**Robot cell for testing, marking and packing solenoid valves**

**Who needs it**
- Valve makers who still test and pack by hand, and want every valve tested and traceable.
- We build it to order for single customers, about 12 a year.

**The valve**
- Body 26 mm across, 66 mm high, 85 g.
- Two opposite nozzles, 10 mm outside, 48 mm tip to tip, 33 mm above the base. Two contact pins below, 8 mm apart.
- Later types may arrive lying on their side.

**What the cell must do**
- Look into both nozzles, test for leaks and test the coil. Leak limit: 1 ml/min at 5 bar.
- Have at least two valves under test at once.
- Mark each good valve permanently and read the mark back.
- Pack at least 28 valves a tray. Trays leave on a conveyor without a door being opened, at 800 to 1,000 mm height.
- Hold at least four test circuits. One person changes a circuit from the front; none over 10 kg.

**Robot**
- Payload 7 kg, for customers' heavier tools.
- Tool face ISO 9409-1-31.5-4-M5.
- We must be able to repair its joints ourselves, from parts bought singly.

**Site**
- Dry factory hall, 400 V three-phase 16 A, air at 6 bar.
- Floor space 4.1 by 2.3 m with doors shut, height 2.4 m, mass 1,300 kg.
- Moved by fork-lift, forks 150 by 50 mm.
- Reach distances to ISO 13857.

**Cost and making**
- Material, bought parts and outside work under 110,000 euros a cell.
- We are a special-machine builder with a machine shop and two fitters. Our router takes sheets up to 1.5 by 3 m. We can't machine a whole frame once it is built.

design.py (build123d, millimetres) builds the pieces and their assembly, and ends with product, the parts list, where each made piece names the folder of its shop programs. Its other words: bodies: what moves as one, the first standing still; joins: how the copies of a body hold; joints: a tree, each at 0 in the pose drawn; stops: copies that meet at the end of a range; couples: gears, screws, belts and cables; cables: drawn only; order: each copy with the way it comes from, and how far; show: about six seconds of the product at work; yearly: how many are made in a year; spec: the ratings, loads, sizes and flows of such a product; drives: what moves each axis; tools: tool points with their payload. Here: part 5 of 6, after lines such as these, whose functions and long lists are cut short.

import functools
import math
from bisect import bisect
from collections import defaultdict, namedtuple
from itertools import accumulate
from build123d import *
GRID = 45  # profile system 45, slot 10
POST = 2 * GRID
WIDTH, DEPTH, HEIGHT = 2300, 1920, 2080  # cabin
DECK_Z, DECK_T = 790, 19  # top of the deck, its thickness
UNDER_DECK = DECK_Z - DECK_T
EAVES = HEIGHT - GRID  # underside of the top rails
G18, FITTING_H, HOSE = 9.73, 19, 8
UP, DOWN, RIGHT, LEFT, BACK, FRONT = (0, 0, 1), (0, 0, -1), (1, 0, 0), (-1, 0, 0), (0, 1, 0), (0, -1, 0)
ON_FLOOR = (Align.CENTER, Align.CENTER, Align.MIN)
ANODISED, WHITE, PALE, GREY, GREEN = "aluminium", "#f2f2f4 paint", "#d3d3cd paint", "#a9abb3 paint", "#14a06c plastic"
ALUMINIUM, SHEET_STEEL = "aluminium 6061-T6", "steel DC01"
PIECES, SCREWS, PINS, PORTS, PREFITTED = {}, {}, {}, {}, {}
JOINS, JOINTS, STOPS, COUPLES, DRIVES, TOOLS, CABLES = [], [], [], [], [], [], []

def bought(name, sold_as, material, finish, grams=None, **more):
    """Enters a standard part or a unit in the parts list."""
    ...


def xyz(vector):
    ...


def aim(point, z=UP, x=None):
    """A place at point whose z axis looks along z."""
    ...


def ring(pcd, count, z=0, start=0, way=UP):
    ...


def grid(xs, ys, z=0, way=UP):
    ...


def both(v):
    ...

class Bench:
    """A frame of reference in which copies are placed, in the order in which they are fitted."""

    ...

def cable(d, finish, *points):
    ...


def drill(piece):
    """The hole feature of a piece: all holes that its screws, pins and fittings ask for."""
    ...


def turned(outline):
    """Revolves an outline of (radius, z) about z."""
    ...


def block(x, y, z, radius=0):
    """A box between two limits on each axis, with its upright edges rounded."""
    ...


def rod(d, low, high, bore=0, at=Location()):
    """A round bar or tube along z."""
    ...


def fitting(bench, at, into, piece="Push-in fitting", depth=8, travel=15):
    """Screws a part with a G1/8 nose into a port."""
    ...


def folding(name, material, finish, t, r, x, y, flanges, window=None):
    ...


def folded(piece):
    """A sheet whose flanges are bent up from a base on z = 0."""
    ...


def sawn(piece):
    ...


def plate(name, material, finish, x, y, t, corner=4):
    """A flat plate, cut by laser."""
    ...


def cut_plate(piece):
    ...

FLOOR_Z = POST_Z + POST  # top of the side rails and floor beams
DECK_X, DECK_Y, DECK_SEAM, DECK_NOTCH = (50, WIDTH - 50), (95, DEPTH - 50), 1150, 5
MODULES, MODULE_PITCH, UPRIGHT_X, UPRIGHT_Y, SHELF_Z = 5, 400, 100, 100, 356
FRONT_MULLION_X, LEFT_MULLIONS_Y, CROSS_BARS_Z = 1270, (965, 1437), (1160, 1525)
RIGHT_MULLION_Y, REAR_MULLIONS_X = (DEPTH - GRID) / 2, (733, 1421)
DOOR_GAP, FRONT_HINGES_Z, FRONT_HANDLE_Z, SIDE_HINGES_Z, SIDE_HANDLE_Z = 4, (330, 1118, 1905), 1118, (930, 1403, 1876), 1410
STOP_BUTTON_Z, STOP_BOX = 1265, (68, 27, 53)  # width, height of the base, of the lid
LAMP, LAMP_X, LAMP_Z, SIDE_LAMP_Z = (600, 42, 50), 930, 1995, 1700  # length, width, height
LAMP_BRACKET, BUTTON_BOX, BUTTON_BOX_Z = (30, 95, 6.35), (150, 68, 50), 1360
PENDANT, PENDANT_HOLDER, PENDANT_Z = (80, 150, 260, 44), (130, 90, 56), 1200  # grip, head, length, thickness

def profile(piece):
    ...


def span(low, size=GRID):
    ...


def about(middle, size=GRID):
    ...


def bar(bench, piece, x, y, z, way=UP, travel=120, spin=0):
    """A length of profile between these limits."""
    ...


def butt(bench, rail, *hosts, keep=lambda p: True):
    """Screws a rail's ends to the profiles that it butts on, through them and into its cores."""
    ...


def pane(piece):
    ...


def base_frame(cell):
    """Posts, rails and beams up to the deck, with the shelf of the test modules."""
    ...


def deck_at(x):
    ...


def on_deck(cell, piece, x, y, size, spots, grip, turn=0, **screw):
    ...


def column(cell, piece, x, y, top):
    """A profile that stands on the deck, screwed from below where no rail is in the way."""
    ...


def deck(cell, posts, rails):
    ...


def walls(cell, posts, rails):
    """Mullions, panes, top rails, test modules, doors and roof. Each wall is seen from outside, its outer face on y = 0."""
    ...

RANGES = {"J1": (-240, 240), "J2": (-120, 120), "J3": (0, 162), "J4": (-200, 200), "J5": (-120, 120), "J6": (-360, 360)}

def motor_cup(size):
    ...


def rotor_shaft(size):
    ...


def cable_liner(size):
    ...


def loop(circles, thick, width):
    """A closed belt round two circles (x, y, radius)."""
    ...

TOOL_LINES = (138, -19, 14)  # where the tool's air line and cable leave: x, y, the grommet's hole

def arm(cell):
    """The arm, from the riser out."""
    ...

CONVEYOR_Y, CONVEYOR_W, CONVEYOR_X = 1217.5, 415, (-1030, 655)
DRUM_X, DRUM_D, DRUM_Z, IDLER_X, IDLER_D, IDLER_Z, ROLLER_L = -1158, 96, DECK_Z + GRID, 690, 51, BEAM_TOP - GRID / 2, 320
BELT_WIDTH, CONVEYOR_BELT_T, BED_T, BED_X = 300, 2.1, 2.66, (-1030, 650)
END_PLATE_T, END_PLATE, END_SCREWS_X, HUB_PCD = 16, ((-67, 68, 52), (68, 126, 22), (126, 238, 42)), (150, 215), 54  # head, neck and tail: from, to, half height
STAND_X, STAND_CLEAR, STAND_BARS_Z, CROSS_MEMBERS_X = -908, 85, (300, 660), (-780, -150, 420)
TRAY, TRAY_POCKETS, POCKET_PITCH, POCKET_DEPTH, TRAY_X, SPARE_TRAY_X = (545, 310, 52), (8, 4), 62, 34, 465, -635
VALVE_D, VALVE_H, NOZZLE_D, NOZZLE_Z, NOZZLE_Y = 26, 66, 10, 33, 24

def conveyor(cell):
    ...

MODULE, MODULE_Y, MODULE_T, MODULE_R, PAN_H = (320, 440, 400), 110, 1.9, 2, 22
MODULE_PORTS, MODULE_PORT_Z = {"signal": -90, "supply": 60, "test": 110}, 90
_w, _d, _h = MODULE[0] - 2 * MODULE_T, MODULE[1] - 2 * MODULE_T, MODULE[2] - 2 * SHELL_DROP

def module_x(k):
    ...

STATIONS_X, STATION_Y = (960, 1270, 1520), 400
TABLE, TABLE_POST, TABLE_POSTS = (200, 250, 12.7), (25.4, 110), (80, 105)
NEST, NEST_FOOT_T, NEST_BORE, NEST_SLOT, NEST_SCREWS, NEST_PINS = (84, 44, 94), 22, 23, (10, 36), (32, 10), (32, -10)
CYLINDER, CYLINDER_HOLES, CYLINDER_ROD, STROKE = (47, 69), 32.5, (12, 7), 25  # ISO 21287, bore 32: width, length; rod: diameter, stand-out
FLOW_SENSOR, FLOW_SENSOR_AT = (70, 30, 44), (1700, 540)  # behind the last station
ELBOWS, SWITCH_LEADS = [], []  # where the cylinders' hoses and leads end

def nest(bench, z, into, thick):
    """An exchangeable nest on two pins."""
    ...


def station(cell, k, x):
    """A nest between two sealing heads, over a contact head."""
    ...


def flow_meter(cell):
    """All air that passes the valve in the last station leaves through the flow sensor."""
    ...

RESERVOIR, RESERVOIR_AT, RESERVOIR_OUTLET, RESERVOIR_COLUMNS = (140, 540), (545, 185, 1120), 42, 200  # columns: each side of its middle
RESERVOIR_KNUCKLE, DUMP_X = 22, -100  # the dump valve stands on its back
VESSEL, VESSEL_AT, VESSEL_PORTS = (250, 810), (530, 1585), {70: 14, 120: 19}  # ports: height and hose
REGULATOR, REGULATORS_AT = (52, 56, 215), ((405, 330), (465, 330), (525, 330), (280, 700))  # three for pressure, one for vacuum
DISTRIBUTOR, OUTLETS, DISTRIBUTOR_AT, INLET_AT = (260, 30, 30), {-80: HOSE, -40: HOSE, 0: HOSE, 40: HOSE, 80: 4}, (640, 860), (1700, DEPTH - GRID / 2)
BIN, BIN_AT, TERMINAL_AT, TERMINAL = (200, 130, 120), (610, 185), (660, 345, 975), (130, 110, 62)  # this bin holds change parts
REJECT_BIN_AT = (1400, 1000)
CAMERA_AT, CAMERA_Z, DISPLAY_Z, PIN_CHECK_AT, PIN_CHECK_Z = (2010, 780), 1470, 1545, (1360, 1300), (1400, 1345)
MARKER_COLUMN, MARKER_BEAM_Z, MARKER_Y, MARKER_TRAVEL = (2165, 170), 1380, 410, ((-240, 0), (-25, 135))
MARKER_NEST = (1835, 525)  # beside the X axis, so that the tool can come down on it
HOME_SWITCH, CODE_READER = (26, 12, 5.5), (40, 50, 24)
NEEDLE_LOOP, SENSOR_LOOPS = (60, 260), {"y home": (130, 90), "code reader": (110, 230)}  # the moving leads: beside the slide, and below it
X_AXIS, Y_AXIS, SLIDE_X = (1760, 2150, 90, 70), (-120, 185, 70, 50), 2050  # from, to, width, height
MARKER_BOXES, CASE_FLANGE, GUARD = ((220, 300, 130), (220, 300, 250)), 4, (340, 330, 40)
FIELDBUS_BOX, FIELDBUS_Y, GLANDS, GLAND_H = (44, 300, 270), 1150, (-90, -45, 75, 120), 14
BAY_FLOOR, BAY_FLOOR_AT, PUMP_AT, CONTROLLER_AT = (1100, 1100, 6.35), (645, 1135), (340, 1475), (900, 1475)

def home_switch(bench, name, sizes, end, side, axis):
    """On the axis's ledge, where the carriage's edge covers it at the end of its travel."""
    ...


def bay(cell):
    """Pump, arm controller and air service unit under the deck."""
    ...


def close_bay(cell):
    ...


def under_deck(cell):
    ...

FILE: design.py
def air_and_vision(cell):
    x, y, z = RESERVOIR_AT
    for dx in both(RESERVOIR_COLUMNS):
        column(cell, "Reservoir column", about(x + dx), span(y), z - RESERVOIR[0] / 2 - 2)
    tank = cell.on_slots("Reservoir", aim(RESERVOIR_AT, FRONT), 6, [Pos(dx, -RESERVOIR[0] / 2 - dy, 0) * Rot(0, 0, 90) for dx in both(RESERVOIR_COLUMNS) for dy in (25, 60)], 4, travel=20)
    fitting(cell, at := aim((x + DUMP_X, y + RESERVOIR[0] / 2 + 10, z), BACK), tank, "Dump valve")
    PORTS["dump valve"] = cell.on(at).via((0, 0, 50), UP)
    x, y, z = TERMINAL_AT
    column(cell, "Reservoir column", about(x), about(y), RESERVOIR_AT[2] - RESERVOIR[0] / 2 - 2)
    cell.on_slots("Valve terminal", aim((x, y - GRID / 2, z), FRONT, UP), 5, grid(both(TERMINAL[1] / 2 - 8), [0]), 20, sunk=8, travel=15)
    for x, y in (BIN_AT, REJECT_BIN_AT):
        JOINS.append([cell.put("Bin", Pos(x, y, DECK_Z), (0, -0.1, 1), 100), deck_at(x), "rests"])
    for x, y in REGULATORS_AT:
        on_deck(cell, "Regulator", x, y, 5, [Pos(18 * k, (REGULATOR[1] / 2 + 10) * k, 0) for k in both(1)], 4, travel=20)
    on_deck(cell, "Vacuum vessel", *VESSEL_AT, 8, ring(VESSEL[0] + 30, 3), 6)
    x, y = CAMERA_AT
    column(cell, "Camera column", about(x), about(y), CAMERA_Z + 70)
    at = aim((x - GRID / 2, y, CAMERA_Z), LEFT, UP)
    cell.slot_nuts(5, spots := [at * spot for spot in grid(both(52), [0])])
    camera, _ = cell.step([cell.place("Camera", at), cell.place("Camera light", at)], LEFT, 40)
    cell.slot_screws(5, spots, camera, 6)
    x, y = PIN_CHECK_AT
    column(cell, "Pin check column", about(x, POST), about(y), PIN_CHECK_Z[0] + 25)
    for z in PIN_CHECK_Z:
        cell.on_slots("Fork sensor", aim((x + GRID / 2, y - GRID / 2, z), FRONT, UP), 5, [Location()], 12)


def marker(cell):
    """The needle marker on its column, with its nest and its controllers."""
    (x, y), z = MARKER_COLUMN, span(MARKER_BEAM_Z)
    post = column(cell, "Marker column", span(x, POST), span(y, POST), EAVES)
    cantilever = bar(cell, "Marker cantilever", span(x, POST), (y + POST, y + POST + 380), z)
    butt(cell, cantilever, post)
    butt(cell, bar(cell, "Marker beam", (X_AXIS[0], x), about(MARKER_Y, POST), z), cantilever)
    at = aim((SLIDE_X, MARKER_Y, MARKER_BEAM_Z), DOWN)
    spots = [at * spot for spot in grid((X_AXIS[0] - SLIDE_X + 12, X_AXIS[1] - SLIDE_X - 20), both(GRID / 2))]
    cell.slot_nuts(5, spots)
    x_unit = cell.step([cell.place("Marker X axis", at), cell.place("Marker X carriage", at, "marker x")], DOWN, 40)
    cell.slot_screws(5, spots, x_unit[0], X_AXIS[3], sunk=X_AXIS[3] - 12)
    home_switch(cell.on(at), "x home", X_AXIS, MARKER_TRAVEL[0][1], 1, x_unit[0])
    cross = cell.on(at * Pos(0, 0, X_AXIS[3] + 14) * Rot(0, 0, -90), "marker x")
    y_unit = cross.step([cross.place("Marker Y axis"), cross.place("Marker Y carriage", body="marker y")], UP, 30)
    cross.screws(5, grid(both(36), both(10), Y_AXIS[3]), [(y_unit[0], Y_AXIS[3])], x_unit[1], sunk=Y_AXIS[3] - 12)
    for spot in grid(both(36), both(10), Y_AXIS[3] + 14):
        cross.hole(y_unit[1], "clear", spot, 10, 14)
    cross.on(body="marker y").on_face("Needle head", Pos(0, 0, Y_AXIS[3] + 14), 5, grid(both(25), [0]), 8, y_unit[1], travel=20)
    home_switch(cross, "y home", Y_AXIS, MARKER_TRAVEL[1][0], -1, y_unit[0])
    beside = aim((0, -Y_AXIS[2] / 2, Y_AXIS[3] + 7), FRONT)  # the reader rides beside the needle, and reads the mark in the nest
    cross.on(body="marker y").on_face("Code reader", beside, 3, grid(both(14), [0]), CODE_READER[2], y_unit[1], travel=20)
    PORTS["code reader"] = cross.on(beside, "marker y").via((0, 12, CODE_READER[2]), DOWN)
    cell.joint("marker x", "slide", "marker x", at.position, RIGHT, range=MARKER_TRAVEL[0])
    cross.joint("marker y", "slide", "marker y", (0, 0, Y_AXIS[3]), RIGHT, range=MARKER_TRAVEL[1])
    DRIVES.extend({"joint": name, "by": unit, "rated": 150, "peak": 200, "speed": 100, "brake": False} for name, unit in (("marker x", x_unit), ("marker y", y_unit)))
    stylus = MARKER_BEAM_Z - X_AXIS[3] - Y_AXIS[3] - 28 - 116
    top = stylus - 3 - VALVE_H - NEST[2] + POCKET_DEPTH - 13
    pedestal = column(cell, "Marker pedestal", about(MARKER_NEST[0], POST), about(MARKER_NEST[1], POST), top)
    seat = cell.on(Pos(*MARKER_NEST, top))
    table = seat.on_face("Nest plate", Location(), 8, grid(both(GRID / 2), both(GRID / 2)), 12.7, pedestal, travel=20, sunk=8.5)
    nest(seat, 12.7, table, 12.7)
    shelf_at = Pos(x - 35, MARKER_Y + 40, MARKER_BEAM_Z + GRID)
    shelf = cell.on_slots("Marker shelf", shelf_at, 6, [Pos(35 + GRID / 2, v, 0) * Rot(0, 0, 90) for v in both(120)] + [Pos(-80, GRID / 2 - 40, 0)], 6.35, head="countersunk")
    lower = cell.on_face("Marker controller", shelf_at * Pos(0, 0, 6.35), 5, grid(both(70), both(MARKER_BOXES[0][1] / 2 + 10)), CASE_FLANGE, shelf, thick=6.35)
    cell.on_face("Coil supply", shelf_at * Pos(0, 0, 6.35 + MARKER_BOXES[0][2]), 5, grid(both(70), both(MARKER_BOXES[1][1] / 2 - 10)), CASE_FLANGE, lower)
    guard = cell.put("Marker guard", aim((x - 15, MARKER_Y + 40, DECK_Z + GUARD[1] / 2), RIGHT))
    cell.screws(6, grid([x + 8], (MARKER_Y - 80, MARKER_Y + 160), DECK_Z + 1.9), [(guard, 1.9)], deck_at(x), thick=DECK_T, head="button")


def wall_units(cell):
    cell.reached((-250, 0, 0), (0, 0, 500)).on_slots("Fieldbus box", aim((WIDTH - 1.5 * GRID, FIELDBUS_Y, EAVES), DOWN), 5, [Pos(0, v, 0) * Rot(0, 0, 90) for v in both(160)], CASE_FLANGE, travel=30)
    cell.reached((150, 0, 0), (0, 0, 700)).on_slots("Camera display", aim((GRID, LEFT_MULLIONS_Y[0] + GRID / 2, DISPLAY_Z), RIGHT, UP), 5, grid(both(67), [0]), 5)


# ================================================================ control cabinet
CABINET, CABINET_AT, CABINET_T, CABINET_FRAME = (640, 395, 1195), (1788, 1672.5), 1.52, (1421, 1464)
MOUNTING_PLATE, PANEL_T, DEVICE_RAILS_Z, DEVICE_RAIL, DUCT = (1080, 25), 2.28, (250, 550, 850), (560, 35, 7.5), (560, 40, 60)
RIM_WINDOW, GASKET = (540, 1100, 10), (2, 15, 5)  # the gasket: from the window's edge, width, free thickness; the shut door squeezes it 30%
DOOR_SHEET, DOOR_SHEET_AT, DOOR_SHEET_Y = (716, 1206), (1838, 1388), DEPTH - GRID  # on the inside of the door's frame
LOCK_AT, LOCK_PLATE, LOCK_HOLE, LOCK_CAM, LOCK_SHIFT, SWITCH_HANDLE = (1560, 1250), 76, 66, 52, 21, 66
DEVICES = {  # sold as, colour, grams, width, height, depth, rail, place along it
    "Main switch": ("main switch with breaker, three poles, 400 V 16 A, with shrouded terminals and extension shaft", "#d8d8d0 plastic", 420, 72, 90, 75, 2, -220),
    "Contactor": ("safety contactor, three poles, 400 V 18 A, coil 24 V", "#50545a plastic", 380, 45, 80, 95, 2, (-120, -65)),
    "Motor starter": ("electronic motor starter with overload trip, 400 V 2.4 A, 24 V control", "#50545a plastic", 220, 23, 100, 115, 2, 35),
    "Reversing starter": ("electronic reversing starter with interlock and overload trip, 400 V 2.4 A, two 24 V inputs", "#50545a plastic", 230, 23, 100, 115, 2, 0),
    "Branch breaker": ("circuit breaker with 30 mA residual current trip, two poles, 230 V 10 A", "#d8d8d0 plastic", 220, 36, 85, 70, 2, (70, 110)),
    "Fuse module": ("electronic fuse module, eight branches 24 V of 1 to 4 A", "#50545a plastic", 200, 45, 100, 110, 1, 215),
    "Control supply": ("rail power supply 400 V to 24 V, 20 A, with a buffer for 1 s", "aluminium", 1300, 70, 125, 125, 2, 170),
    "Safety controller": ("safety controller, two channels, 24 V", "#e0c020 plastic", 300, 45, 100, 120, 1, -200),
    "Cell controller": ("programmable controller with 32 inputs, 32 outputs and Ethernet, 24 V", "#40505c plastic", 900, 260, 100, 80, 1, 30),
    "Terminal row": ("row of 60 spring terminals with earth blocks, 2.5 mm2", "#9a9c9e plastic", 600, 320, 55, 58, 0, 0),
}
_w, _d, _h = CABINET[0] - 2 * CABINET_T, CABINET[1] - CABINET_T, CABINET[2] - 8
for _name in ("Cabinet floor", "Cabinet roof"):
    folding(_name, SHEET_STEEL, GREY, CABINET_T, 2, *CABINET[:2], {"+x": 25, "-x": 25, "-y": 25})
folding("Cabinet shell", SHEET_STEEL, GREY, CABINET_T, 2, _w, _h, {"+x": _d, "-x": _d})
folding("Mounting plate", "galvanised steel DX51D", "zinc steel", PANEL_T, 2.5, _w - 2 * CABINET_T, MOUNTING_PLATE[0], dict.fromkeys(("+x", "-x"), MOUNTING_PLATE[1]))
folding("Cabinet rim", SHEET_STEEL, GREY, CABINET_T, 2, _w - 2 * CABINET_T, CABINET[2] - 2 * CABINET_T - 0.5, {"+x": 25, "-x": 25}, RIM_WINDOW)
plate("Cabinet door sheet", SHEET_STEEL, GREY, *DOOR_SHEET, CABINET_T)
PANEL_Y = CABINET_AT[1] - CABINET[1] / 2 + CABINET_T + MOUNTING_PLATE[1] + 10
for _name, (_sold_as, _finish, _grams, *_) in DEVICES.items():
    bought(_name, _sold_as + ", snaps on a 35 mm rail", "PC", _finish, _grams)


def rail_device(piece):
    _, _, _, width, high, deep, _, _ = DEVICES[piece]
    with BuildPart() as device:  # EN 60715 TH 35
        add(block(both(width / 2), both(high / 2), (3, 0.7 * deep)))
        add(block(both(width / 2), both(high / 4), (0.7 * deep, deep)))
        add(block(both(width), both(DEVICE_RAIL[1] / 2), (DEVICE_RAIL[2] - 1.05, DEVICE_RAIL[2])), mode=Mode.SUBTRACT)
        add(block(both(width), both(DEVICE_RAIL[1] / 2 - 0.5), (0, DEVICE_RAIL[2])), mode=Mode.SUBTRACT)  # leaves the catches under the rail's lips
    return device.part


def make_main_switch():
    with BuildPart() as switch:
        add(rail_device("Main switch"))
        add(block(both(3), both(3), (DEVICES["Main switch"][5], DOOR_SHEET_Y - PANEL_Y + 10)))  # its shaft reaches into the handle on the door
    return switch.part


@bought("Main switch handle", "rotary handle for the main switch, with door coupling and interlock, for three padlocks, IP65", "PA6", "red plastic", 110)
def make_main_switch_handle():
    with BuildPart() as handle:
        add(block(both(SWITCH_HANDLE / 2), both(SWITCH_HANDLE / 2), (0, 4), 5))
        add(rod(52, 4, 18))
        add(block(both(7), both(30), (18, 38), 5))
        add(rod(11, 0, 12), mode=Mode.SUBTRACT)  # the coupling
        drill("Main switch handle")
    return handle.part


@bought("Cabinet gasket", "self-adhesive door gasket 15 x 5, closed-cell EPDM foam", "foam", "black rubber", 40)
def make_cabinet_gasket():
    (x, y, corner), (margin, wide, thick) = RIM_WINDOW, GASKET
    with BuildPart() as gasket:
        with BuildSketch():
            for more, mode in ((margin + wide, Mode.ADD), (margin, Mode.SUBTRACT)):
                RectangleRounded(x + 2 * more, y + 2 * more, corner + more, mode=mode)
        extrude(amount=thick)
    return gasket.part


LOCK = "quarter-turn cabinet lock for a double-bit key, on a plate, with detent and cam"
CAM_Z = CABINET_AT[1] + CABINET[1] / 2 - CABINET_T - DOOR_SHEET_Y  # the cam bears on the back of the rim


@bought("Cabinet lock", LOCK, "zinc", "black paint", 120)
def make_cabinet_lock():
    with BuildPart() as lock:
        add(block(both(LOCK_PLATE / 2), both(LOCK_PLATE / 2), (0, 3), 5))
        add(rod(20, CAM_Z + 0.05, 12))
        add([rod(10.05, CAM_Z, 12), rod(15, 5, 12)], mode=Mode.SUBTRACT)
        drill("Cabinet lock")
    return lock.part


@bought("Cabinet lock cam", LOCK, "mild steel", "zinc steel", 40)
def make_cabinet_lock_cam():
    with BuildPart() as cam:
        add(block((-LOCK_CAM, 10), both(9), (CAM_Z - 4, CAM_Z - 2), 6))
        extrude(cam.faces().sort_by(Axis.Z)[-1], amount=2, taper=62)  # ramps all round, which draw the door onto its gasket
        add([rod(10, CAM_Z - 2, 5.05), rod(14, 5.05, 7), block(both(5), both(1.5), (7, 12))])
    return cam.part


def on_door(x, z):
    """A place on the outer face of the cabinet door's sheet."""
    return aim((x, DOOR_SHEET_Y, z), BACK)


def cabinet_door_sheet(leaf):
    """The steel sheet that closes the cabinet, with the main switch's handle and its earth screw."""
    leaf, (x, z), t = leaf.on(leaf.at.inverse()), DOOR_SHEET_AT, CABINET_T
    stiles = (REAR_MULLIONS_X[1] + GRID + DOOR_GAP + GRID / 2, WIDTH - POST - DOOR_GAP - GRID / 2)
    spots = [aim((u, DOOR_SHEET_Y, z + v), FRONT, UP) for u in stiles for v in (-480, 0, 480)] + [aim((x + u, DOOR_SHEET_Y, UNDER_DECK + DOOR_GAP + GRID / 2), FRONT) for u in both(130)]
    leaf.slot_nuts(5, spots)
    sheet = leaf.put_sheet("Cabinet door sheet", aim((x, DOOR_SHEET_Y, z), FRONT), FRONT, 30)
    leaf.slot_screws(5, spots, sheet, t, head="button")
    at = on_door(CABINET_AT[0] + DEVICES["Main switch"][7], DECK_Z + DEVICE_RAILS_Z[2])
    leaf.hole(sheet, "clear", at, 22, t)
    leaf.on_face("Main switch handle", at, 4, [Pos(k * 25, k * 25, 0) for k in both(1)], 4, sheet, head="button", thick=t)
    at = aim((CABINET_AT[0] + RIM_WINDOW[0] / 2 - 30, DOOR_SHEET_Y - t, DECK_Z + 190), FRONT)
    leaf.screws(6, [at], [], sheet, thick=t)
    PORTS["door earth"] = leaf.on(at).via((0, 0, 6), DOWN)


def cabinet_lock(door):
    at, sheet = on_door(*LOCK_AT), "Cabinet door sheet-1"
    door.hole(sheet, "clear", at, LOCK_HOLE, CABINET_T)
    lock, cam = door.reached((0, 80, 0)).step([door.place("Cabinet lock", at), door.place("Cabinet lock cam", at, "cabinet lock")], RIGHT, LOCK_SHIFT)
    door.screws(4, [at * Pos(k * 30, k * 30, 3) for k in both(1)], [(lock, 3)], sheet, head="button", thick=CABINET_T)
    door.joint("cabinet lock", "hinge", "cabinet lock", at.position, BACK, holds_by=[lock, cam])


@bought("Device rail", "top-hat rail TH 35 x 7.5, 560 long", "mild steel", "zinc steel", 180)
def make_device_rail():
    length, width, high = DEVICE_RAIL
    with BuildPart() as rail:
        add(block(both(length / 2), both(13.5), (0, high)))
        add(block(both(length / 2), both(width / 2), (high - 1, high)))
        add(block(both(length), both(12.5), (1, high)), mode=Mode.SUBTRACT)
        drill("Device rail")
    return rail.part


@bought("Wiring duct", "slotted wiring duct 40 x 60, 560 long", "PVC", "#8e9294 plastic", 260)
def make_wiring_duct():
    length, width, high = DUCT
    with BuildPart() as duct:
        add(block(both(length / 2), both(width / 2), (0, high)))
        add(block(both(length), both(width / 2 - 2), (2, high)), mode=Mode.SUBTRACT)
        with Locations((0, 0, 15)), GridLocations(45, 0, 12, 1):
            Box(12, 2 * width, high, align=ON_FLOOR, mode=Mode.SUBTRACT)
        drill("Wiring duct")
    return duct.part


CABLE_HOLES = {"power": (1700, 1530, 60), "signal": (1860, 1530, 60), "arm": (930, 1230, 60), "air": (570, 700, 80), "marker": (2135, 235, 40), "vessel": (530, 1790, 60), "vacuum": (115, 700, 40)}  # x, y, diameter
ROOF_HOLE, TIE_RAIL, TIE_RAIL_Z = (2040, 1560, 24), (400, 20, 7), 130
for _size in sorted({size for _, _, size in (*CABLE_HOLES.values(), ROOF_HOLE, TOOL_LINES)}):
    bought(f"Grommet {_size}", f"cable grommet for a {_size} mm hole, EPDM", "rubber EPDM", "black rubber")


def grommet(size):
    r, deep = size / 2, 4 if size <= ROOF_HOLE[2] else DECK_T
    return turned([(r - 1.5, -2), (r + 3, -2), (r + 3, 0), (r + 0.1, 0), (r + 0.1, deep - 1), (r - 0.5, deep), (r - 1.5, deep)])


@bought("Tie rail", "strain relief rail for cable ties, 400 long", "mild steel", "zinc steel", 85)
def make_tie_rail():
    length, width, high = TIE_RAIL
    with BuildPart() as rail:
        add(block(both(length / 2), both(width / 2), (0, 1.5)))
        add(block(both(length / 2 - 20), both(width / 2), (0, high)))
        add(block(both(length / 2 - 21.5), both(width), (0, high - 1.5)), mode=Mode.SUBTRACT)
        with GridLocations(12, 0, 29, 1):
            Box(4, width / 2, 3 * high, mode=Mode.SUBTRACT)
        drill("Tie rail")
    return rail.part


def cabinet(cell):
    (w, d, h), t = CABINET, CABINET_T
    box = cell.aside(Pos(*CABINET_AT, DECK_Z))
    floor = box.put("Cabinet floor")
    shell = box.put_sheet("Cabinet shell", aim((0, t - d / 2, h / 2), BACK), travel=50)
    face = t - d / 2 + MOUNTING_PLATE[1] + 10
    panel = box.put_sheet("Mounting plate", aim((0, face, h / 2), FRONT), BACK, d)
    for side in both(1):
        box.screws(4, [aim((side * (w / 2 - t), face - 15, h / 2 + v), (side, 0, 0)) for v in both(450)], [(shell, t)], panel, head="button", thick=PANEL_T)
    for k, z in enumerate(DEVICE_RAILS_Z):
        at = aim((0, face, z), BACK)
        rail = box.on_face("Device rail", at, 4, grid(both(270), [0]), 1, panel, head="button", thick=PANEL_T)
        box.on_face("Wiring duct", at * Pos(0, -140, 0), 4, grid(both(250), [0]), 2, panel, head="button", thick=PANEL_T)
        for piece, (*_, row, places) in DEVICES.items():
            if row == k:
                JOINS.extend([device, rail, "snap"] for device in box.put_all(piece, [at * Pos(x, 0, 0) for x in (places if isinstance(places, tuple) else [places])], BACK, 30))
    box.on_face("Tie rail", aim((0, face, TIE_RAIL_Z), BACK), 4, grid(both(TIE_RAIL[0] / 2 - 10), [0]), 1.5, panel, head="button", thick=PANEL_T)
    earths = {"panel": aim((-240, face, 190), BACK), "shell": aim((w / 2 - 2 * t, 0, 190), LEFT), "deck": Pos(-200, -40, t)}  # a screw for each earth wire
    box.screws(6, [earths["panel"]], [], panel, thick=PANEL_T)
    box.screws(6, [earths["shell"]], [], shell, thick=t)
    PORTS.update({f"{name} earth": box.on(at).via((0, 0, 6), DOWN) for name, at in earths.items()})
    rim = box.put_sheet("Cabinet rim", aim((0, d / 2, h / 2), FRONT), BACK, 40)
    for side in both(1):
        box.screws(3, [aim((side * (w / 2 - t), d / 2 - 15, h / 2 + v), (side, 0, 0)) for v in (-500, 0, 500)], [(shell, t)], rim, head="button", thick=t)
    JOINS.append([box.put("Cabinet gasket", aim((0, d / 2, h / 2), BACK), BACK, 20), rim, "glue"])
    roof = box.put("Cabinet roof", aim((0, 0, h), DOWN, LEFT), travel=40)
    JOINS.append([box.put(f"Grommet {ROOF_HOLE[2]}", aim((ROOF_HOLE[0] - CABINET_AT[0], ROOF_HOLE[1] - CABINET_AT[1], h), DOWN), UP, 20), roof, "press"])
    for pan, z in ((floor, 15), (roof, h - 15)):
        for side in both(1):
            box.screws(3, [aim((side * w / 2, v, z), (side, 0, 0)) for v in both(d / 2 - 60)], [(pan, t)], shell, head="button", thick=t)
    cell.fit(box, "cabinet", UP, HEIGHT - DECK_Z)
    inside = cell.on(Pos(*CABINET_AT, DECK_Z)).reached((0, 400, 0))  # through the cabinet's open side
    inside.screws(6, [*grid(both(w / 2 - 90), (20, d / 2 - 40), t), earths["deck"]], [(floor, t)], deck_at(CABINET_AT[0]), thick=DECK_T, head="button", travel=90)
    for x, y, size in (CABLE_HOLES["power"], CABLE_HOLES["signal"]):
        cell.hole(floor, "clear", Pos(x, y, DECK_Z + t), size + 8, t)
    cell.hole(roof, "clear", Pos(*ROOF_HOLE[:2], DECK_Z + h), ROOF_HOLE[2], t)
    for x, y, size in CABLE_HOLES.values():
        cell.hole(deck_at(x), "clear", Pos(x, y, DECK_Z), size, DECK_T)
        JOINS.append([cell.put(f"Grommet {size}", Pos(x, y, UNDER_DECK), DOWN, 2 * POST), deck_at(x), "press"])
    (x, y), top = CABINET_FRAME, HEIGHT - POST
    corner = column(cell, "Cabinet upright", span(x - 3), span(y), HEIGHT)
    post = column(cell, "Cabinet post", span(CABINET_AT[0] + w / 2 + 4, POST), span(y, POST), top)
    head = bar(cell, "Cabinet head rail", (x - 3 + GRID, WIDTH - POST - 2), span(y), (top, HEIGHT))
    butt(cell, head, corner, keep=lambda p: p[2] > EAVES)
    butt(cell, post, head, keep=lambda p: p[1] < y + GRID)
    butt(cell, bar(cell, "Cabinet side rail", span(x - 3), (y + GRID, DEPTH - POST), (top, HEIGHT)), corner, keep=lambda p: p[2] < EAVES)


# ================================================================ cables and hoses
# Every run is tied to the rail, beam or post beside it, and to the tie rail in the cabinet; the ties are left out
TRUNK_Z, CEILING_Z = UNDER_DECK - POST - 45, EAVES - 16
BAY_TOP = FLOOR_Z + BAY_FLOOR[2]
MODULE_BACK, MODULE_PLUG_Z = MODULE_Y + MODULE[1] + 8, SHELF_Z + MODULE_PORT_Z
MODULE_LOOP = (250, 230)  # lines hang in loops behind the modules, so that they can follow them out: width, lowest height
TERMINALS_Z = DECK_Z + DEVICE_RAILS_Z[0] - DEVICES["Terminal row"][4] / 2
AIR, TEST_AIR, MAINS, CONTROL, EARTH = "#3c78d8 plastic", "#e8e8ee plastic", "black rubber", "grey rubber", "#9ac020 rubber"


def laid(*corners, bend=36):
    """Points along straight runs from the first corner to the last; the corners between are rounded."""
    corners = [Vector(corner) for k, corner in enumerate(corners) if not k or math.dist(corner, corners[k - 1]) > 0.5]
    points, last = [], len(corners) - 2
    for k, (a, b) in enumerate(zip(corners, corners[1:])):
        way, length = (b - a).normalized(), (b - a).length
        room = min(bend, length / max((k > 0) + (k < last), 1))
        for s in sorted({round(room * (k > 0), 1), round(length - room * (k < last), 1)}):
            points.append(["frame", xyz(a + way * s), xyz(way)])
    return points


def lane(hole, k):
    """The place of cable k in a hole of the deck, and its height under the deck."""
    x, y, size = CABLE_HOLES[hole]
    step = size / 5
    return x + step * (k % 4 - 1.5), y + step * (k // 4 - 0.5), TRUNK_Z - 9 * k


def trunk(hole, k, to_x, to_y):
    """From the cabinet's terminals, down through the deck, and under its beams to a place."""
    x, y, z = lane(hole, k)
    return (x, y, TERMINALS_Z), (x, y, z), (x, to_y, z), (to_x, to_y, z)


def trunk_to_hole(hole, k, other, n, top):
    x, y, _ = lane(other, n)
    return (*trunk(hole, k, x, y), (x, y, top))


def terminal(piece, side, copy=0, along=0):
    """A place on the upper (1) or lower (-1) terminals of a device in the cabinet."""
    _, _, _, _, high, deep, rail, places = DEVICES[piece]
    x = places[copy] if isinstance(places, tuple) else places
    return CABINET_AT[0] + x + along, PANEL_Y + 0.4 * deep, DECK_Z + DEVICE_RAILS_Z[rail] + side * high / 2


def cabinet_wires():
    row, front, starters = "Terminal row", PANEL_Y + 140, ("Reversing starter", "Motor starter")
    links = [
        (7, MAINS, ("Main switch", -1, 0, -25), ("Contactor", 1)), (7, MAINS, ("Contactor", -1), ("Contactor", 1, 1)),
        (6, MAINS, ("Main switch", -1, 0, 15), ("Control supply", 1)), (7, MAINS, ("Main switch", -1, 0, 28), ("Branch breaker", 1, 1)),
        (7, MAINS, ("Contactor", -1, 1, -10), ("Branch breaker", 1)), *[(7, MAINS, ("Branch breaker", -1, k), (row, 1, 0, 15 * k - 120)) for k in (0, 1)],
        *[(6, MAINS, ("Contactor", -1, 1, 5 + 8 * k), (starter, 1)) for k, starter in enumerate(starters)], *[(6, MAINS, (starter, -1), (row, 1, 0, 20 * k - 80)) for k, starter in enumerate(starters)],
        (6, "blue rubber", ("Control supply", -1), ("Fuse module", 1)),
        *[(4, "blue rubber", ("Fuse module", -1, 0, 15 * k - 15), end) for k, end in enumerate((("Safety controller", 1, 0, 12), ("Cell controller", 1, 0, 100), (row, 1, 0, 140)))],
        *[(3, "blue rubber", ("Safety controller", 1, 0, -12 * k), ("Contactor", -1, k, -17)) for k in (0, 1)],
        *[(3, "blue rubber", ("Cell controller", 1, 0, 20 * k - 55), (starters[k // 2], -1, 0, 8 if k else -8)) for k in range(3)],  # in, out, and the pump
        (6, CONTROL, ("Safety controller", -1), (row, 1, 0, 40)), (9, CONTROL, ("Cell controller", -1), (row, 1, 0, 80)),
    ]
    for k, (d, finish, start, end) in enumerate(links):
        (a, b), y = (terminal(*start), terminal(*end)), front + 8 * (k % 6)
        out, back = a[2] + 36 * start[1], b[2] + 36 * end[1]
        cable(d, finish, *laid(a, (a[0], a[1], out), (a[0], y, out), (b[0], y, back), (b[0], b[1], back), b))
    for name, along in (("panel", -152), ("deck", -142), ("shell", 150)):
        (x, y, z), (_, screw, way) = terminal(row, -1, 0, along), PORTS[f"{name} earth"]
        cable(4, EARTH, *laid((x, y, z), (x, y, z - 32), tuple(Vector(screw) - Vector(way) * 45), screw, bend=16))
    (x, y, z), (u, v, w) = terminal(row, -1, 0, 140), PORTS["door earth"][1]
    cable(4, EARTH, *laid((x, y, z), (x, y, z - 40), (x, y + 100, z - 40), bend=16), ["frame", [u - 50, v - 130, w - 110], list(BACK)], PORTS["door earth"])  # it hangs in a loop


def supply_cables():
    """From the cabinet to what stands under the deck, on it and outside."""
    x, y, _ = lane("power", 7)
    (u, v, w), front = terminal("Main switch", 1, 0, -20), PANEL_Y + 205  # the supply goes straight to the main switch, its earth core to the terminal row
    cable(11, MAINS, *laid((x, INLET_AT[1] - 50, TRUNK_Z), (x, y, TRUNK_Z), (x, y, DECK_Z + 70), (u, front, DECK_Z + 70), (u, front, w + 45), (u, v, w + 45), (u, v, w)))
    cable(4, EARTH, *laid((x, INLET_AT[1] - 50, TRUNK_Z), (x, y, TRUNK_Z), (x, y, TERMINALS_Z)))
    face, z = CONTROLLER_AT[0] + 215, BAY_TOP + 110
    for d, finish, hole, k, y in ((9, MAINS, "power", 0, 1400), (7, CONTROL, "signal", 0, 1440), (6, "blue rubber", "power", 5, 1470)):  # drive power, signals, standing 24 V
        cable(d, finish, *laid(*trunk(hole, k, face + 80, y), (face + 80, y, z), (face, y, z)))
    x, y = WIDTH + 8 + PENDANT[3] / 2, DEPTH - GRID  # the pendant's spare length hangs coiled on its holder
    cable(7, CONTROL, *laid((x, y, PENDANT_Z), (x, y, 480), (x, 1760, 480), (face + 80, 1760, 480), (face + 80, 1560, z), (face, 1560, z)))
    x, y = -BUTTON_BOX[2] / 2, LEFT_MULLIONS_Y[1] + GRID / 2 + 20
    cable(6, CONTROL, *laid(*trunk("power", 6, x, y - 110), (x, y, lane("power", 6)[2]), (x, y, BUTTON_BOX_Z - BUTTON_BOX[0] / 2)))
    (u, v, w), y = PORTS["exit sensor"][1], CONVEYOR_Y + CONVEYOR_W / 2 + 10
    cable(3, CONTROL, *laid(*trunk("power", 9, -40, y), (-40, y, DECK_Z - 6), (STAND_X + 110, y, DECK_Z - 6), (STAND_X + 110, y, w), (u, y, w), (u, v, w), bend=16))
    cable(8, MAINS, *laid(*trunk("power", 1, PUMP_AT[0] + 90, PUMP_AT[1] - 20), (PUMP_AT[0] + 90, PUMP_AT[1] - 20, BAY_TOP + 280)))
    y, box = CONVEYOR_Y + CONVEYOR_W / 2 - 30, (DRUM_X + 160, CONVEYOR_Y + CONVEYOR_W / 2 + END_PLATE_T + 116, DRUM_Z + 10)
    cable(8, MAINS, *laid(*trunk("power", 2, -60, y), (-60, y, DECK_Z - 6), (STAND_X + 150, y, DECK_Z - 6), (STAND_X + 150, box[1], DECK_Z - 6), (STAND_X + 60, *box[1:]), box))
    for k, (hole, lane_k, z) in enumerate((("power", 3, 60), ("power", 4, 200), ("signal", 1, 90), ("signal", 2, 230))):  # marker controller and coil supply
        *way, (x, y, z) = trunk_to_hole(hole, lane_k, "marker", k, MARKER_BEAM_Z + GRID + z)
        cable(6, MAINS if hole == "power" else CONTROL, *laid(*way[:2], (way[1][0], 680, way[1][2]), (x, 680, way[1][2]), way[3], (x, y, z), (x, MARKER_Y - 110 + 20 * (z > 1580), z)))
    cable(5, CONTROL, *laid(*trunk("signal", 3, 160, 1510), (160, 1510, 568), (109.5, 1510, 568)))  # dump valve and pressure switch
    z = lane("signal", 4)[2]
    cable(5, CONTROL, *laid(*trunk("signal", 4, -STOP_BOX[1] / 2, 760), (-STOP_BOX[1] / 2, GRID, z), (-STOP_BOX[1] / 2, GRID, STOP_BUTTON_Z - 15)))
    *way, (x, y, z) = trunk_to_hole("signal", 5, "air", 3, DECK_Z + 30)
    side, y_end = TERMINAL_AT[0] - TERMINAL[0] / 2, TERMINAL_AT[1] - GRID / 2 - 10
    cable(6, CONTROL, *laid(*way, (x, y, z), (side - 25, y_end, z), (side - 25, y_end, TERMINAL_AT[2]), (side, y_end, TERMINAL_AT[2]), bend=25))
    *way, (x, y, z) = trunk_to_hole("signal", 6, "air", 7, DECK_Z + REGULATOR[2] - 25)
    tops = [(u, v + REGULATOR[0] / 2 - 4, z) for u, v in REGULATORS_AT]
    cable(4, CONTROL, *laid(*way, (x, y, z), (tops[2][0], y - 150, z), tops[2]))
    for (a, b) in ((tops[2], tops[1]), (tops[1], tops[0]), (tops[0], tops[3])):  # the regulators' bus
        cable(4, CONTROL, *laid(a, (a[0], max(a[1], b[1]) + 40, z), (b[0], max(a[1], b[1]) + 40, z), b))
    x, y, z = lane("signal", 7)
    sockets = [(module_x(k) + MODULE_PORTS["signal"], MODULE_BACK, MODULE_PLUG_Z) for k in range(MODULES)]
    for k, (u, v, w) in enumerate(sockets):
        y, (wide, low) = MODULE_BACK + 100 + 7 * k, MODULE_LOOP
        cable(5, CONTROL, *laid(*trunk("signal", 7 + k, u + wide, y), (u + wide, y, low), (u, y, low), (u, y, w), (u, v, w)))
    for k, (d, finish, port) in enumerate(((12, "orange rubber", "Power socket"), (7, "green rubber", "Signal socket"), (4, EARTH, "arm earth"))):
        (x, y, z), (u, v, _), w = PORTS[port][1], lane("arm", (0, 3, 7)[k]), BAY_TOP + 110
        cable(d, finish, *laid((u, CONTROLLER_AT[1] - 170, w), (u, v, w), (u, v, z), (x, y + 40, z), (x, y, z), bend=45))

def wall_cables():
    """From the fieldbus box along the top rails and the deck."""
    x, (front, rear), low = WIDTH - 1.5 * GRID, about(FIELDBUS_Y, FIELDBUS_BOX[1]), EAVES - FIELDBUS_BOX[2] - GLAND_H
    cable(8, CONTROL, *laid(terminal("Cell controller", 1, 0, 120), (terminal("Cell controller", 1, 0, 120)[0], PANEL_Y + 32, 1440), (ROOF_HOLE[0], PANEL_Y + 150, 1440), (ROOF_HOLE[0], PANEL_Y + 150, 1900),
                            (*ROOF_HOLE[:2], 1940), (*ROOF_HOLE[:2], CEILING_Z), (ROOF_HOLE[0], ROOF_HOLE[1] + 40, CEILING_Z), (x, ROOF_HOLE[1] + 40, CEILING_Z), (x, rear, CEILING_Z), bend=28))
    lamps = [(LAMP_X + LAMP[0] / 2, POST + LAMP_BRACKET[2] + 25, LAMP_Z), (FRONT_MULLION_X + GRID / 2, POST + 25, SIDE_LAMP_Z + LAMP[0] / 2)]
    (lx, ly, lz), (sx, sy, sz), side = *lamps, PORTS["Side door"][1]
    ends = [[(u, 150, w), (u, v, w)] for u, v, w in (PORTS["Right front door"][1], PORTS["Left front door"][1])]
    ends += [[(lx + 28, 160, CEILING_Z), (lx + 28, ly, lz), (lx, ly, lz)], [(sx, 165, CEILING_Z), (sx, sy, CEILING_Z), (sx, sy, sz)], [(side[0] + 50, 170, CEILING_Z), (side[0] + 50, *side[1:]), side]]
    for k, end in enumerate(ends):
        u = MARKER_COLUMN[0] - 10 - 5 * k
        cable(4, CONTROL, *laid((x - 10 + 5 * k, front, CEILING_Z), (x - 10 + 5 * k, front - 30, CEILING_Z), (u, front - 90, CEILING_Z), (u, end[0][1], CEILING_Z), *end, bend=20))
    u, v, w = PORTS["Cabinet door"][1]
    cable(4, CONTROL, *laid((x + 10, rear, w), (x + 10, v - 40, w), (u, v - 40, w), (u, v, w)))
    y, z = LEFT_MULLIONS_Y[0] + GRID / 2, DISPLAY_Z - 57
    cable(5, MAINS, *laid((x - 16, front, CEILING_Z), (x - 16, front - 25, CEILING_Z), (MARKER_COLUMN[0] - 36, front - 80, CEILING_Z), (MARKER_COLUMN[0] - 36, 178, CEILING_Z), (100, 178, CEILING_Z), (100, 500, CEILING_Z),
                          (100, y + 35, CEILING_Z), (55, y + 35, CEILING_Z - 80), (55, y + 35, z - 90), (110, y, z - 90), (110, y, z)))
    (cx, cy), (px, py) = CAMERA_AT, PIN_CHECK_AT
    (fx, fy), floor, glands = FLOW_SENSOR_AT, DECK_Z + 4, [FIELDBUS_Y + v for v in GLANDS]
    leads = [[(cx - 82, cy + 22, CAMERA_Z + 30), (cx - 82, cy + 50, CAMERA_Z + 30), (cx, cy + 50, CAMERA_Z - 40), (cx, cy + 50, floor)]]
    leads += [[(fx + FLOW_SENSOR[1] / 2, fy + 20, DECK_Z + 34), (fx + 55, fy + 20, DECK_Z + 34), (fx + 55, fy + 90, floor), (fx + 55, glands[1], floor)]]
    leads += [[(px + GRID / 2 + 32, py - 30, z), (px + 88 - 8 * k, py - 30, z), (px + 88 - 8 * k, glands[2 + k], floor)] for k, z in enumerate(PIN_CHECK_Z)]
    for lead, y in zip(leads, glands):
        cable(5, MAINS, *laid(*lead, (x - 30, y, floor), (x, y, DECK_Z + 90), (x, y, low), bend=25))


def marker_cables():
    face, z, below = MARKER_Y - 110, MARKER_BEAM_Z + GRID + 40, MARKER_BEAM_Z - X_AXIS[3] - 14
    motor = (X_AXIS[1] + 40, MARKER_Y - 28, MARKER_BEAM_Z - 29)
    cable(5, MAINS, *laid((2095, face, z), (2095, face - 45, z), (2095, face - 45, motor[2]), (2095, face + 30, motor[2]), (motor[0], face + 30, motor[2]), motor, bend=22))
    cable(5, MAINS, ["frame", [2070, face, z], list(FRONT)], ["frame", [1960, face - 150, z - 20], [-1, 0, -1]], ["marker x", [SLIDE_X, MARKER_Y + Y_AXIS[0] - 30, below - 1], list(DOWN)])

    def loop(aside, sag):
        """A lead hangs beside the Y axis in a loop, which the strokes take up."""
        return ["frame", [SLIDE_X - aside, face - 100, below + 60], list(DOWN)], ["marker x", [SLIDE_X - aside, face - 30, below - sag], list(BACK)]

    cable(5, MAINS, ["frame", [2050, face, z], list(FRONT)], *loop(*NEEDLE_LOOP), ["marker y", [SLIDE_X, MARKER_Y - 19, below - Y_AXIS[3] - 70], list(BACK)])
    u, v, w = PORTS["x home"][1]
    cable(3, CONTROL, *laid((u, face, z + 20), (u, face - 55, z + 20), (u, face - 55, w), (u, v, w), bend=22))
    for k, (port, hang) in enumerate(SENSOR_LOOPS.items()):
        cable(3, CONTROL, ["frame", [2035 + 10 * k, face, z + 20], list(FRONT)], *loop(*hang), PORTS[port])
    for k, x in enumerate(STATIONS_X):  # a four-wire lead from each channel of the coil supply to its station's contacts
        (u, y, w), top, port = (2108 - 6 * k, 190 + 6 * k, DECK_Z + 3), z + 150, PORTS[f"contacts {k + 1}"]
        level, edge = port[1][2], x + TABLE[0] / 2 + 22
        cable(4, "red rubber", *laid((u, face + 20, top), (u, y, top), (u, y, w), (edge, y, w), (edge, STATION_Y + 50, w), (edge, STATION_Y + 50, level), (x, STATION_Y + 50, level), (x, STATION_Y + 25, level), bend=20), port)


def air_hoses():
    """Drive air, test air and vacuum, from the service unit and the pump."""
    (x, y), z = DISTRIBUTOR_AT, UNDER_DECK - POST - DISTRIBUTOR[2] / 2
    outlets = [(x + u, y - DISTRIBUTOR[1] / 2 + 8, z) for u in OUTLETS]
    cable(12, AIR, *laid((83.5, 1468, 568), (83.5, 1250, 568), (200, y, z - 40), (x - 200, y, z), (x - DISTRIBUTOR[0] / 2, y, z), bend=60))

    def from_outlet(n, k):
        (u, v, _), start = lane("air", k), outlets[n]
        return start, (start[0], start[1] - 50, z), (u, v + 40, z), (u, v, z), (u, v, DECK_Z + 85)

    for k, (u, v) in enumerate(REGULATORS_AT[:3]):
        cable(8, AIR, *laid(*from_outlet(k, k), (u, v + 130, DECK_Z + 85), (u, v + REGULATOR[1] / 2, DECK_Z + 85), bend=28))
    side_x, y_end, z_end = TERMINAL_AT[0] - TERMINAL[0] / 2, TERMINAL_AT[1] - GRID / 2 - 10, TERMINAL_AT[2] + 35
    cable(8, AIR, *laid(*from_outlet(3, 6), (side_x - 28, y_end + 90, DECK_Z + 85), (side_x - 28, y_end + 60, z_end), (side_x - 28, y_end, z_end), (side_x, y_end, z_end), bend=28))
    (u, v, w), (hx, hy, _), start = PORTS["arm air"][1], lane("arm", 6), outlets[4]
    cable(4, AIR, *laid(start, (start[0], y - 70, z), (hx, y - 70, z), (hx, hy, z), (hx, hy, w), (u, v + 40, w), (u, v, w)))
    supplies = [(module_x(k) + MODULE_PORTS["supply"], MODULE_BACK, MODULE_PLUG_Z) for k in range(MODULES)]
    for k, (n, hole, place) in enumerate(((1, "air", 4), (2, "air", 5), (3, "air", 8))):  # a regulator for each of the first three modules
        (rx, ry), (hx, hy, _), (u, v, w), level = REGULATORS_AT[n], lane(hole, place), supplies[k], DECK_Z + 130
        cable(HOSE, AIR, *laid((rx, ry + REGULATOR[1] / 2, level), (rx, ry + 90, level), (hx, hy, level), (hx, hy, MODULE_LOOP[1]), (u, hy, MODULE_LOOP[1]), (u, hy, w), (u, v, w)))
    (rx, ry), (x, y, z), level = REGULATORS_AT[0], RESERVOIR_AT, DECK_Z + 140
    end = x - RESERVOIR[1] / 2 - 6
    cable(8, AIR, *laid((rx - REGULATOR[0] / 2, ry, level), (end - 50, ry, level), (end - 50, y, level), (end - 50, y, z), (end, y, z)))
    (x, y), ports = VESSEL_AT, [DECK_Z + z for z in VESSEL_PORTS]
    near, far, (hx, hy, _) = CABLE_HOLES["vessel"][1] - 12, CABLE_HOLES["vessel"][1] + 12, CABLE_HOLES["vacuum"]
    inlet = (PUMP_AT[0] - 110, PUMP_AT[1])
    cable(14, "#8a8c90 plastic", *laid((*inlet, BAY_TOP + 340), (*inlet, TRUNK_Z - 20), (x, near, TRUNK_Z - 20), (x, near, ports[0]), (x, y + VESSEL[0] / 2 + 10, ports[0]), bend=50))
    rx, top = REGULATORS_AT[3][0], DECK_Z + REGULATOR[2]
    cable(19, "#8a8c90 plastic", *laid((x, y + VESSEL[0] / 2 + 10, ports[1]), (x, far, ports[1]), (x, far, TRUNK_Z - 60), (hx + 50, 1100, TRUNK_Z - 60), (hx, hy, TRUNK_Z - 60), (hx, hy, top + 100), (rx, hy, top + 100), (rx, hy, top), bend=80))
    for k, (_, (u, v, w), way) in enumerate(ELBOWS):  # two hoses from the valve terminal to each cylinder
        start = (TERMINAL_AT[0] + 6 * (k - 8.5), TERMINAL_AT[1] - GRID / 2 - 30, TERMINAL_AT[2] - TERMINAL[1] / 2 + 18)
        y, z, side = STATION_Y - 80 + 5 * (k % 6), DECK_Z + 8 + 5 * (k // 6), u - way[0] * (70 + 5 * (k % 2))
        cable(4, AIR if k % 2 else "black plastic", *laid(start, (*start[:2], z), (start[0] + 40, start[1], z), (STATIONS_X[0] - 150, y, z), (side, y, z), (side, v, z + 30), (side, v, w), (u, v, w), bend=24))
    (u, v, w), (x, y, z) = PORTS["tray sensor"][1], (TERMINAL_AT[0] + TERMINAL[0] / 2, TERMINAL_AT[1] - GRID / 2 - 17, TERMINAL_AT[2] + 45)
    cable(3, CONTROL, *laid((u, v, w), (u + 15, v, w), (u + 15, v, DECK_Z + 2), (u + 15, y, DECK_Z + 2), (u + 15, y, z), (x, y, z), bend=14))
    (u, v, w), z = PORTS["dump valve"][1], TERMINAL_AT[2] + 48
    cable(5, CONTROL, *laid((u, v, w), (u, v + 20, w), (side_x - 30, v + 20, w), (side_x - 30, y_end, z), (side_x, y_end, z), bend=20))
    for k, (_, (u, v, w), way) in enumerate(SWITCH_LEADS):  # the position switches report to the same terminal
        start, y, z = (TERMINAL_AT[0] + TERMINAL[0] / 2, TERMINAL_AT[1] - GRID / 2 - 10, TERMINAL_AT[2] + 8 * (k - 4)), STATION_Y + 50 + 3.5 * k, DECK_Z + 2
        out = (u - 25 * way[0], v - 25 * way[1], w - 25 * way[2])
        cable(3, CONTROL, *laid(start, (start[0] + 60, *start[1:]), (start[0] + 60, y, z), (u, y, z), (*out[:2], z), out, (u, v, w), bend=14))


def test_hoses():
    """From the modules over the deck's front edge to the sealing heads, and from the reservoir to the last two modules."""
    def round_the_edge(port, k, upright, place):
        u, gap = module_x(k) + MODULE_PORTS[port], UPRIGHT_X + upright * MODULE_PITCH - 26 + 10 * place
        y, z, top, edge = MODULE_BACK + 30 + 11 * place, MODULE_PLUG_Z, UNDER_DECK - 40, DECK_Y[0] - 10
        low = MODULE_LOOP[1] if upright < k else z  # a hose that runs round another module hangs in a loop
        return laid((u, MODULE_BACK, z), (u, y, z), (u, y, low), (gap, y, low), (gap, y, z), (gap, 300, top), (gap, edge, top), (gap, edge, DECK_Z + 55), bend=24)

    def at(point, way):
        return ["frame", list(point), list(way)]

    front = STATION_Y - 100
    for k, upright, place, head, over in ((0, 1, 0, "rear seal 1", (730, 265, 900)), (1, 1, 2, "front seal 1", (790, 270, 890)), (2, 2, 0, "rear seal 2", (1090, front, 985)), (3, 2, 2, "front seal 2", (1130, front, 975)), (4, 4, 1, "front seal 3", (1660, 240, 975))):
        arch = [at((over[0] - 130, 102, 950), (1, 0.05, 0.45)), at((over[0] + 60, 140, 1005), (1, 1, 0.1))] if upright == 1 else [at(over, (0.5 if upright == 2 else -0.3, 1, 0.2))]
        cable(HOSE, TEST_AIR, *round_the_edge("test", k, upright, place), *arch, PORTS[head])
    body, outlet, way = PORTS[f"rear seal {len(STATIONS_X)}"]
    cable(HOSE, TEST_AIR, [body, outlet, [-v for v in way]], at((FLOW_SENSOR_AT[0], FLOW_SENSOR_AT[1] - 110, DECK_Z + 100), DOWN), PORTS["flow sensor"])
    x, y, z = RESERVOIR_AT
    end = x + RESERVOIR[1] / 2
    for arch, route in (
        ([at((end + 6, y, z), RIGHT), at((1200, y, z - 55), (1, 0, -0.3)), at((1580, 105, 965), (1, -0.3, -0.45))], ("supply", 3, 4, 0)),
        ([at((end - 2, y, z + RESERVOIR_OUTLET), RIGHT), at((1230, y, z - 5), (1, 0, -0.3)), at((1620, 140, 1010), (1, -0.3, -0.5))], ("supply", 4, 4, 2)),
    ):
        cable(HOSE, "#a8bce8 plastic", *arch, *[[body, point, [-v for v in way]] for body, point, way in round_the_edge(*route)[::-1]])


# ================================================================ the cell, in the order in which it is built
CELL = Bench()
_posts, _rails = base_frame(CELL)
bay(CELL)
deck(CELL, _posts, _rails)
under_deck(CELL)
cabinet(CELL)
for _k, _x in enumerate(STATIONS_X):
    station(CELL, _k + 1, _x)
flow_meter(CELL)
air_and_vision(CELL)
conveyor(CELL)
marker(CELL)
arm(CELL)
walls(CELL, _posts, _rails)
close_bay(CELL)
for _lay in (cabinet_wires, supply_cables, wall_cables, marker_cables, air_hoses, test_hoses):
    _lay()


def arm_at(*angles):
    return dict(zip(RANGES, angles))


def seals(stroke, *stations):
    return {f"{side} seal {k}": stroke for side in ("front", "rear") for k in stations}


def contacts(stroke, *stations):
    return {f"contacts {k}": stroke for k in stations}


# The hand points straight to the front at the nest and straight to the back at the tray, so that the valve's nozzles drop into the grooves
OVER_TRAY, AT_TRAY = arm_at(-188.2, 42, -0.9, 64.8, -61, -34.6), arm_at(-188.2, 61.6, -0.4, 60.1, -70.4, -16.2)
OVER_NEST, AT_NEST = arm_at(-23.2, 44.7, -10.5, 54, -48.8, -35.4), arm_at(-23.2, 57, -8.1, 48.2, -58.1, -22.7)
OFF_TRAY, OFF_NEST = arm_at(-188.2, 56, 0.2, 61, -68, -20.6), arm_at(-23.2, 52.5, -8.4, 49.8, -55, -26.6)
READ_X = MARKER_NEST[0] - SLIDE_X + (Y_AXIS[2] + CODE_READER[2]) / 2
MARK_X, MARK_Y, GRIP = MARKER_NEST[0] - SLIDE_X, MARKER_NEST[1] - MARKER_Y, 4.2
SHOW = [
    {"move": {**OVER_NEST, **seals(STROKE, 1, 3), "marker x": MARK_X / 4}, "seconds": 0.6},
    {"move": {**AT_NEST, **contacts(STROKE, 1, 3)}, "seconds": 0.3},
    {"move": {"lower jaw 1": GRIP}, "seconds": 0.1},  # takes the tested valve
    {"move": OFF_NEST, "seconds": 0.1},
    {"move": OVER_NEST, "seconds": 0.2},
    {"move": {**arm_at(-60, 15, 5, 0, -20, 45), **seals(STROKE, 2), **contacts(0, 1, 3), "marker x": 0.6 * MARK_X, "marker y": MARK_Y / 2}, "seconds": 0.8},
    {"move": {**OVER_TRAY, **contacts(STROKE, 2), **seals(0, 1, 3), "marker x": MARK_X, "marker y": MARK_Y}, "seconds": 0.9},
    {"move": {**OFF_TRAY, "marker y": MARK_Y + 5}, "seconds": 0.2},
    {"move": AT_TRAY, "seconds": 0.1},
    {"move": {"lower jaw 1": 0, "marker y": MARK_Y - 5}, "seconds": 0.1},  # packs it in the next free pocket
    {"move": {**OVER_TRAY, **contacts(0, 2), "marker x": READ_X, "marker y": MARK_Y}, "seconds": 0.5},  # the reader checks the mark
    {"move": {**arm_at(0, 0, 0, 0, 0, 0), **seals(0, 2), "marker x": 0, "marker y": 0,
              "conveyor": -360, "tray": -round(math.pi * (DRUM_D + 2 * CONVEYOR_BELT_T))}, "seconds": 1.8},  # the belt carries the tray out
]


# ================================================================ pieces of a family: lengths of profile, panes, joint sizes
def make_deck_edge_strip():
    return sawn("Deck edge strip")


def make_roof_sheet():
    return cut_plate("Roof sheet")


def make_roof_stiffener():
    return folded("Roof stiffener")


def make_motor_cup_32():
    return motor_cup(32)


def make_rotor_shaft_32():
    return rotor_shaft(32)


def make_cable_liner_32():
    return cable_liner(32)


def make_motor_cup_25():
    return motor_cup(25)


def make_rotor_shaft_25():
    return rotor_shaft(25)


def make_cable_liner_25():
    return cable_liner(25)


def make_motor_cup_17():
    return motor_cup(17)


def make_rotor_shaft_17():
    return rotor_shaft(17)


def make_cable_liner_17():
    return cable_liner(17)


def make_motor_cup_14():
    return motor_cup(14)


def make_rotor_shaft_14():
    return rotor_shaft(14)


def make_connector_plate():
    return cut_plate("Connector plate")


def make_slider_bed():
    return cut_plate("Slider bed")


def make_guide_bracket():
    return cut_plate("Guide bracket")


def make_drum_guard():
    return cut_plate("Drum guard")


def make_jack_block():
    return sawn("Jack block")


def make_tray_stop():
    return sawn("Tray stop")


def make_tray_guide():
    return sawn("Tray guide")


def make_exit_guide():
    return sawn("Exit guide")


def make_side_strip():
    return sawn("Side strip")


def make_tunnel_guard():
    return folded("Tunnel guard")


def make_module_floor():
    return folded("Module floor")


def make_module_lid():
    return folded("Module lid")


def make_module_front():
    return folded("Module front")


def make_module_back():
    return folded("Module back")


def make_module_side():
    return cut_plate("Module side")


def make_valve_block():
    return sawn("Valve block")


def make_station_table():
    return cut_plate("Station table")


def make_table_post():
    return sawn("Table post")


def make_cylinder_plate():
    return sawn("Cylinder plate")


def make_sealing_head():
    return sawn("Sealing head")


def make_bay_floor():
    return cut_plate("Bay floor")


def make_bay_panel():
    return cut_plate("Bay panel")


def make_marker_shelf():
    return cut_plate("Marker shelf")


def make_nest_plate():
    return cut_plate("Nest plate")


def make_marker_guard():
    return folded("Marker guard")


def make_cabinet_floor():
    return folded("Cabinet floor")


def make_cabinet_roof():
    return folded("Cabinet roof")


def make_cabinet_shell():
    return folded("Cabinet shell")


def make_mounting_plate():
    return folded("Mounting plate")


def make_front_left_post():
    return profile("Front left post")


def make_rear_left_post():
    return profile("Rear left post")


def make_left_bottom_rail():
    return profile("Left bottom rail")


def make_left_deck_rail():
    return profile("Left deck rail")


def make_front_right_post():
    return profile("Front right post")


def make_rear_right_post():
    return profile("Rear right post")


def make_right_bottom_rail():
    return profile("Right bottom rail")


def make_right_deck_rail():
    return profile("Right deck rail")


def make_bay_upright():
    return profile("Bay upright")


def make_bay_rail():
    return profile("Bay rail")


def make_front_bottom_rail():
    return profile("Front bottom rail")


def make_rear_bottom_rail():
    return profile("Rear bottom rail")


def make_upright_beam():
    return profile("Upright beam")


def make_shelf_beam():
    return profile("Shelf beam")


def make_cross_beam():
    return profile("Cross beam")


def make_shelf_leg():
    return profile("Shelf leg")


def make_shelf_rail():
    return profile("Shelf rail")


def make_module_upright():
    return profile("Module upright")


def make_rear_deck_rail():
    return profile("Rear deck rail")


def make_cabinet_upright():
    return profile("Cabinet upright")


def make_cabinet_post():
    return profile("Cabinet post")


def make_cabinet_head_rail():
    return profile("Cabinet head rail")


def make_cabinet_side_rail():
    return profile("Cabinet side rail")


def make_reservoir_column():
    return profile("Reservoir column")


def make_camera_column():
    return profile("Camera column")


def make_pin_check_column():
    return profile("Pin check column")


def make_front_conveyor_beam():
    return profile("Front conveyor beam")


def make_rear_conveyor_beam():
    return profile("Rear conveyor beam")


def make_conveyor_cross_member():
    return profile("Conveyor cross member")


def make_stand_leg():
    return profile("Stand leg")


def make_marker_column():
    return profile("Marker column")


def make_marker_cantilever():
    return profile("Marker cantilever")


def make_marker_beam():
    return profile("Marker beam")


def make_marker_pedestal():
    return profile("Marker pedestal")


def make_front_mullion():
    return profile("Front mullion")


def make_conveyor_mullion():
    return profile("Conveyor mullion")


def make_mullion():
    return profile("Mullion")


def make_cross_bar():
    return profile("Cross bar")


def make_lower_conveyor_pane():
    return pane("Lower conveyor pane")


def make_upper_conveyor_pane():
    return pane("Upper conveyor pane")


def make_left_pane():
    return pane("Left pane")


def make_right_pane():
    return pane("Right pane")


def make_rear_pane():
    return pane("Rear pane")


def make_front_top_rail():
    return profile("Front top rail")


def make_rear_top_rail():
    return profile("Rear top rail")


def make_left_top_rail():
    return profile("Left top rail")


def make_right_top_rail():
    return profile("Right top rail")


def make_left_front_door_rail():
    return profile("Left front door rail")


def make_left_front_door_pane():
    return pane("Left front door pane")


def make_tall_door_stile():
    return profile("Tall door stile")


def make_right_front_door_rail():
    return profile("Right front door rail")


def make_right_front_door_pane():
    return pane("Right front door pane")


def make_side_door_rail():
    return profile("Side door rail")


def make_side_door_pane():
    return pane("Side door pane")


def make_short_door_stile():
    return profile("Short door stile")


def make_cabinet_door_rail():
    return profile("Cabinet door rail")


def make_lamp_bracket():
    return cut_plate("Lamp bracket")


def make_nose_guard():
    return folded("Nose guard")


def make_tunnel_baffle():
    return folded("Tunnel baffle")
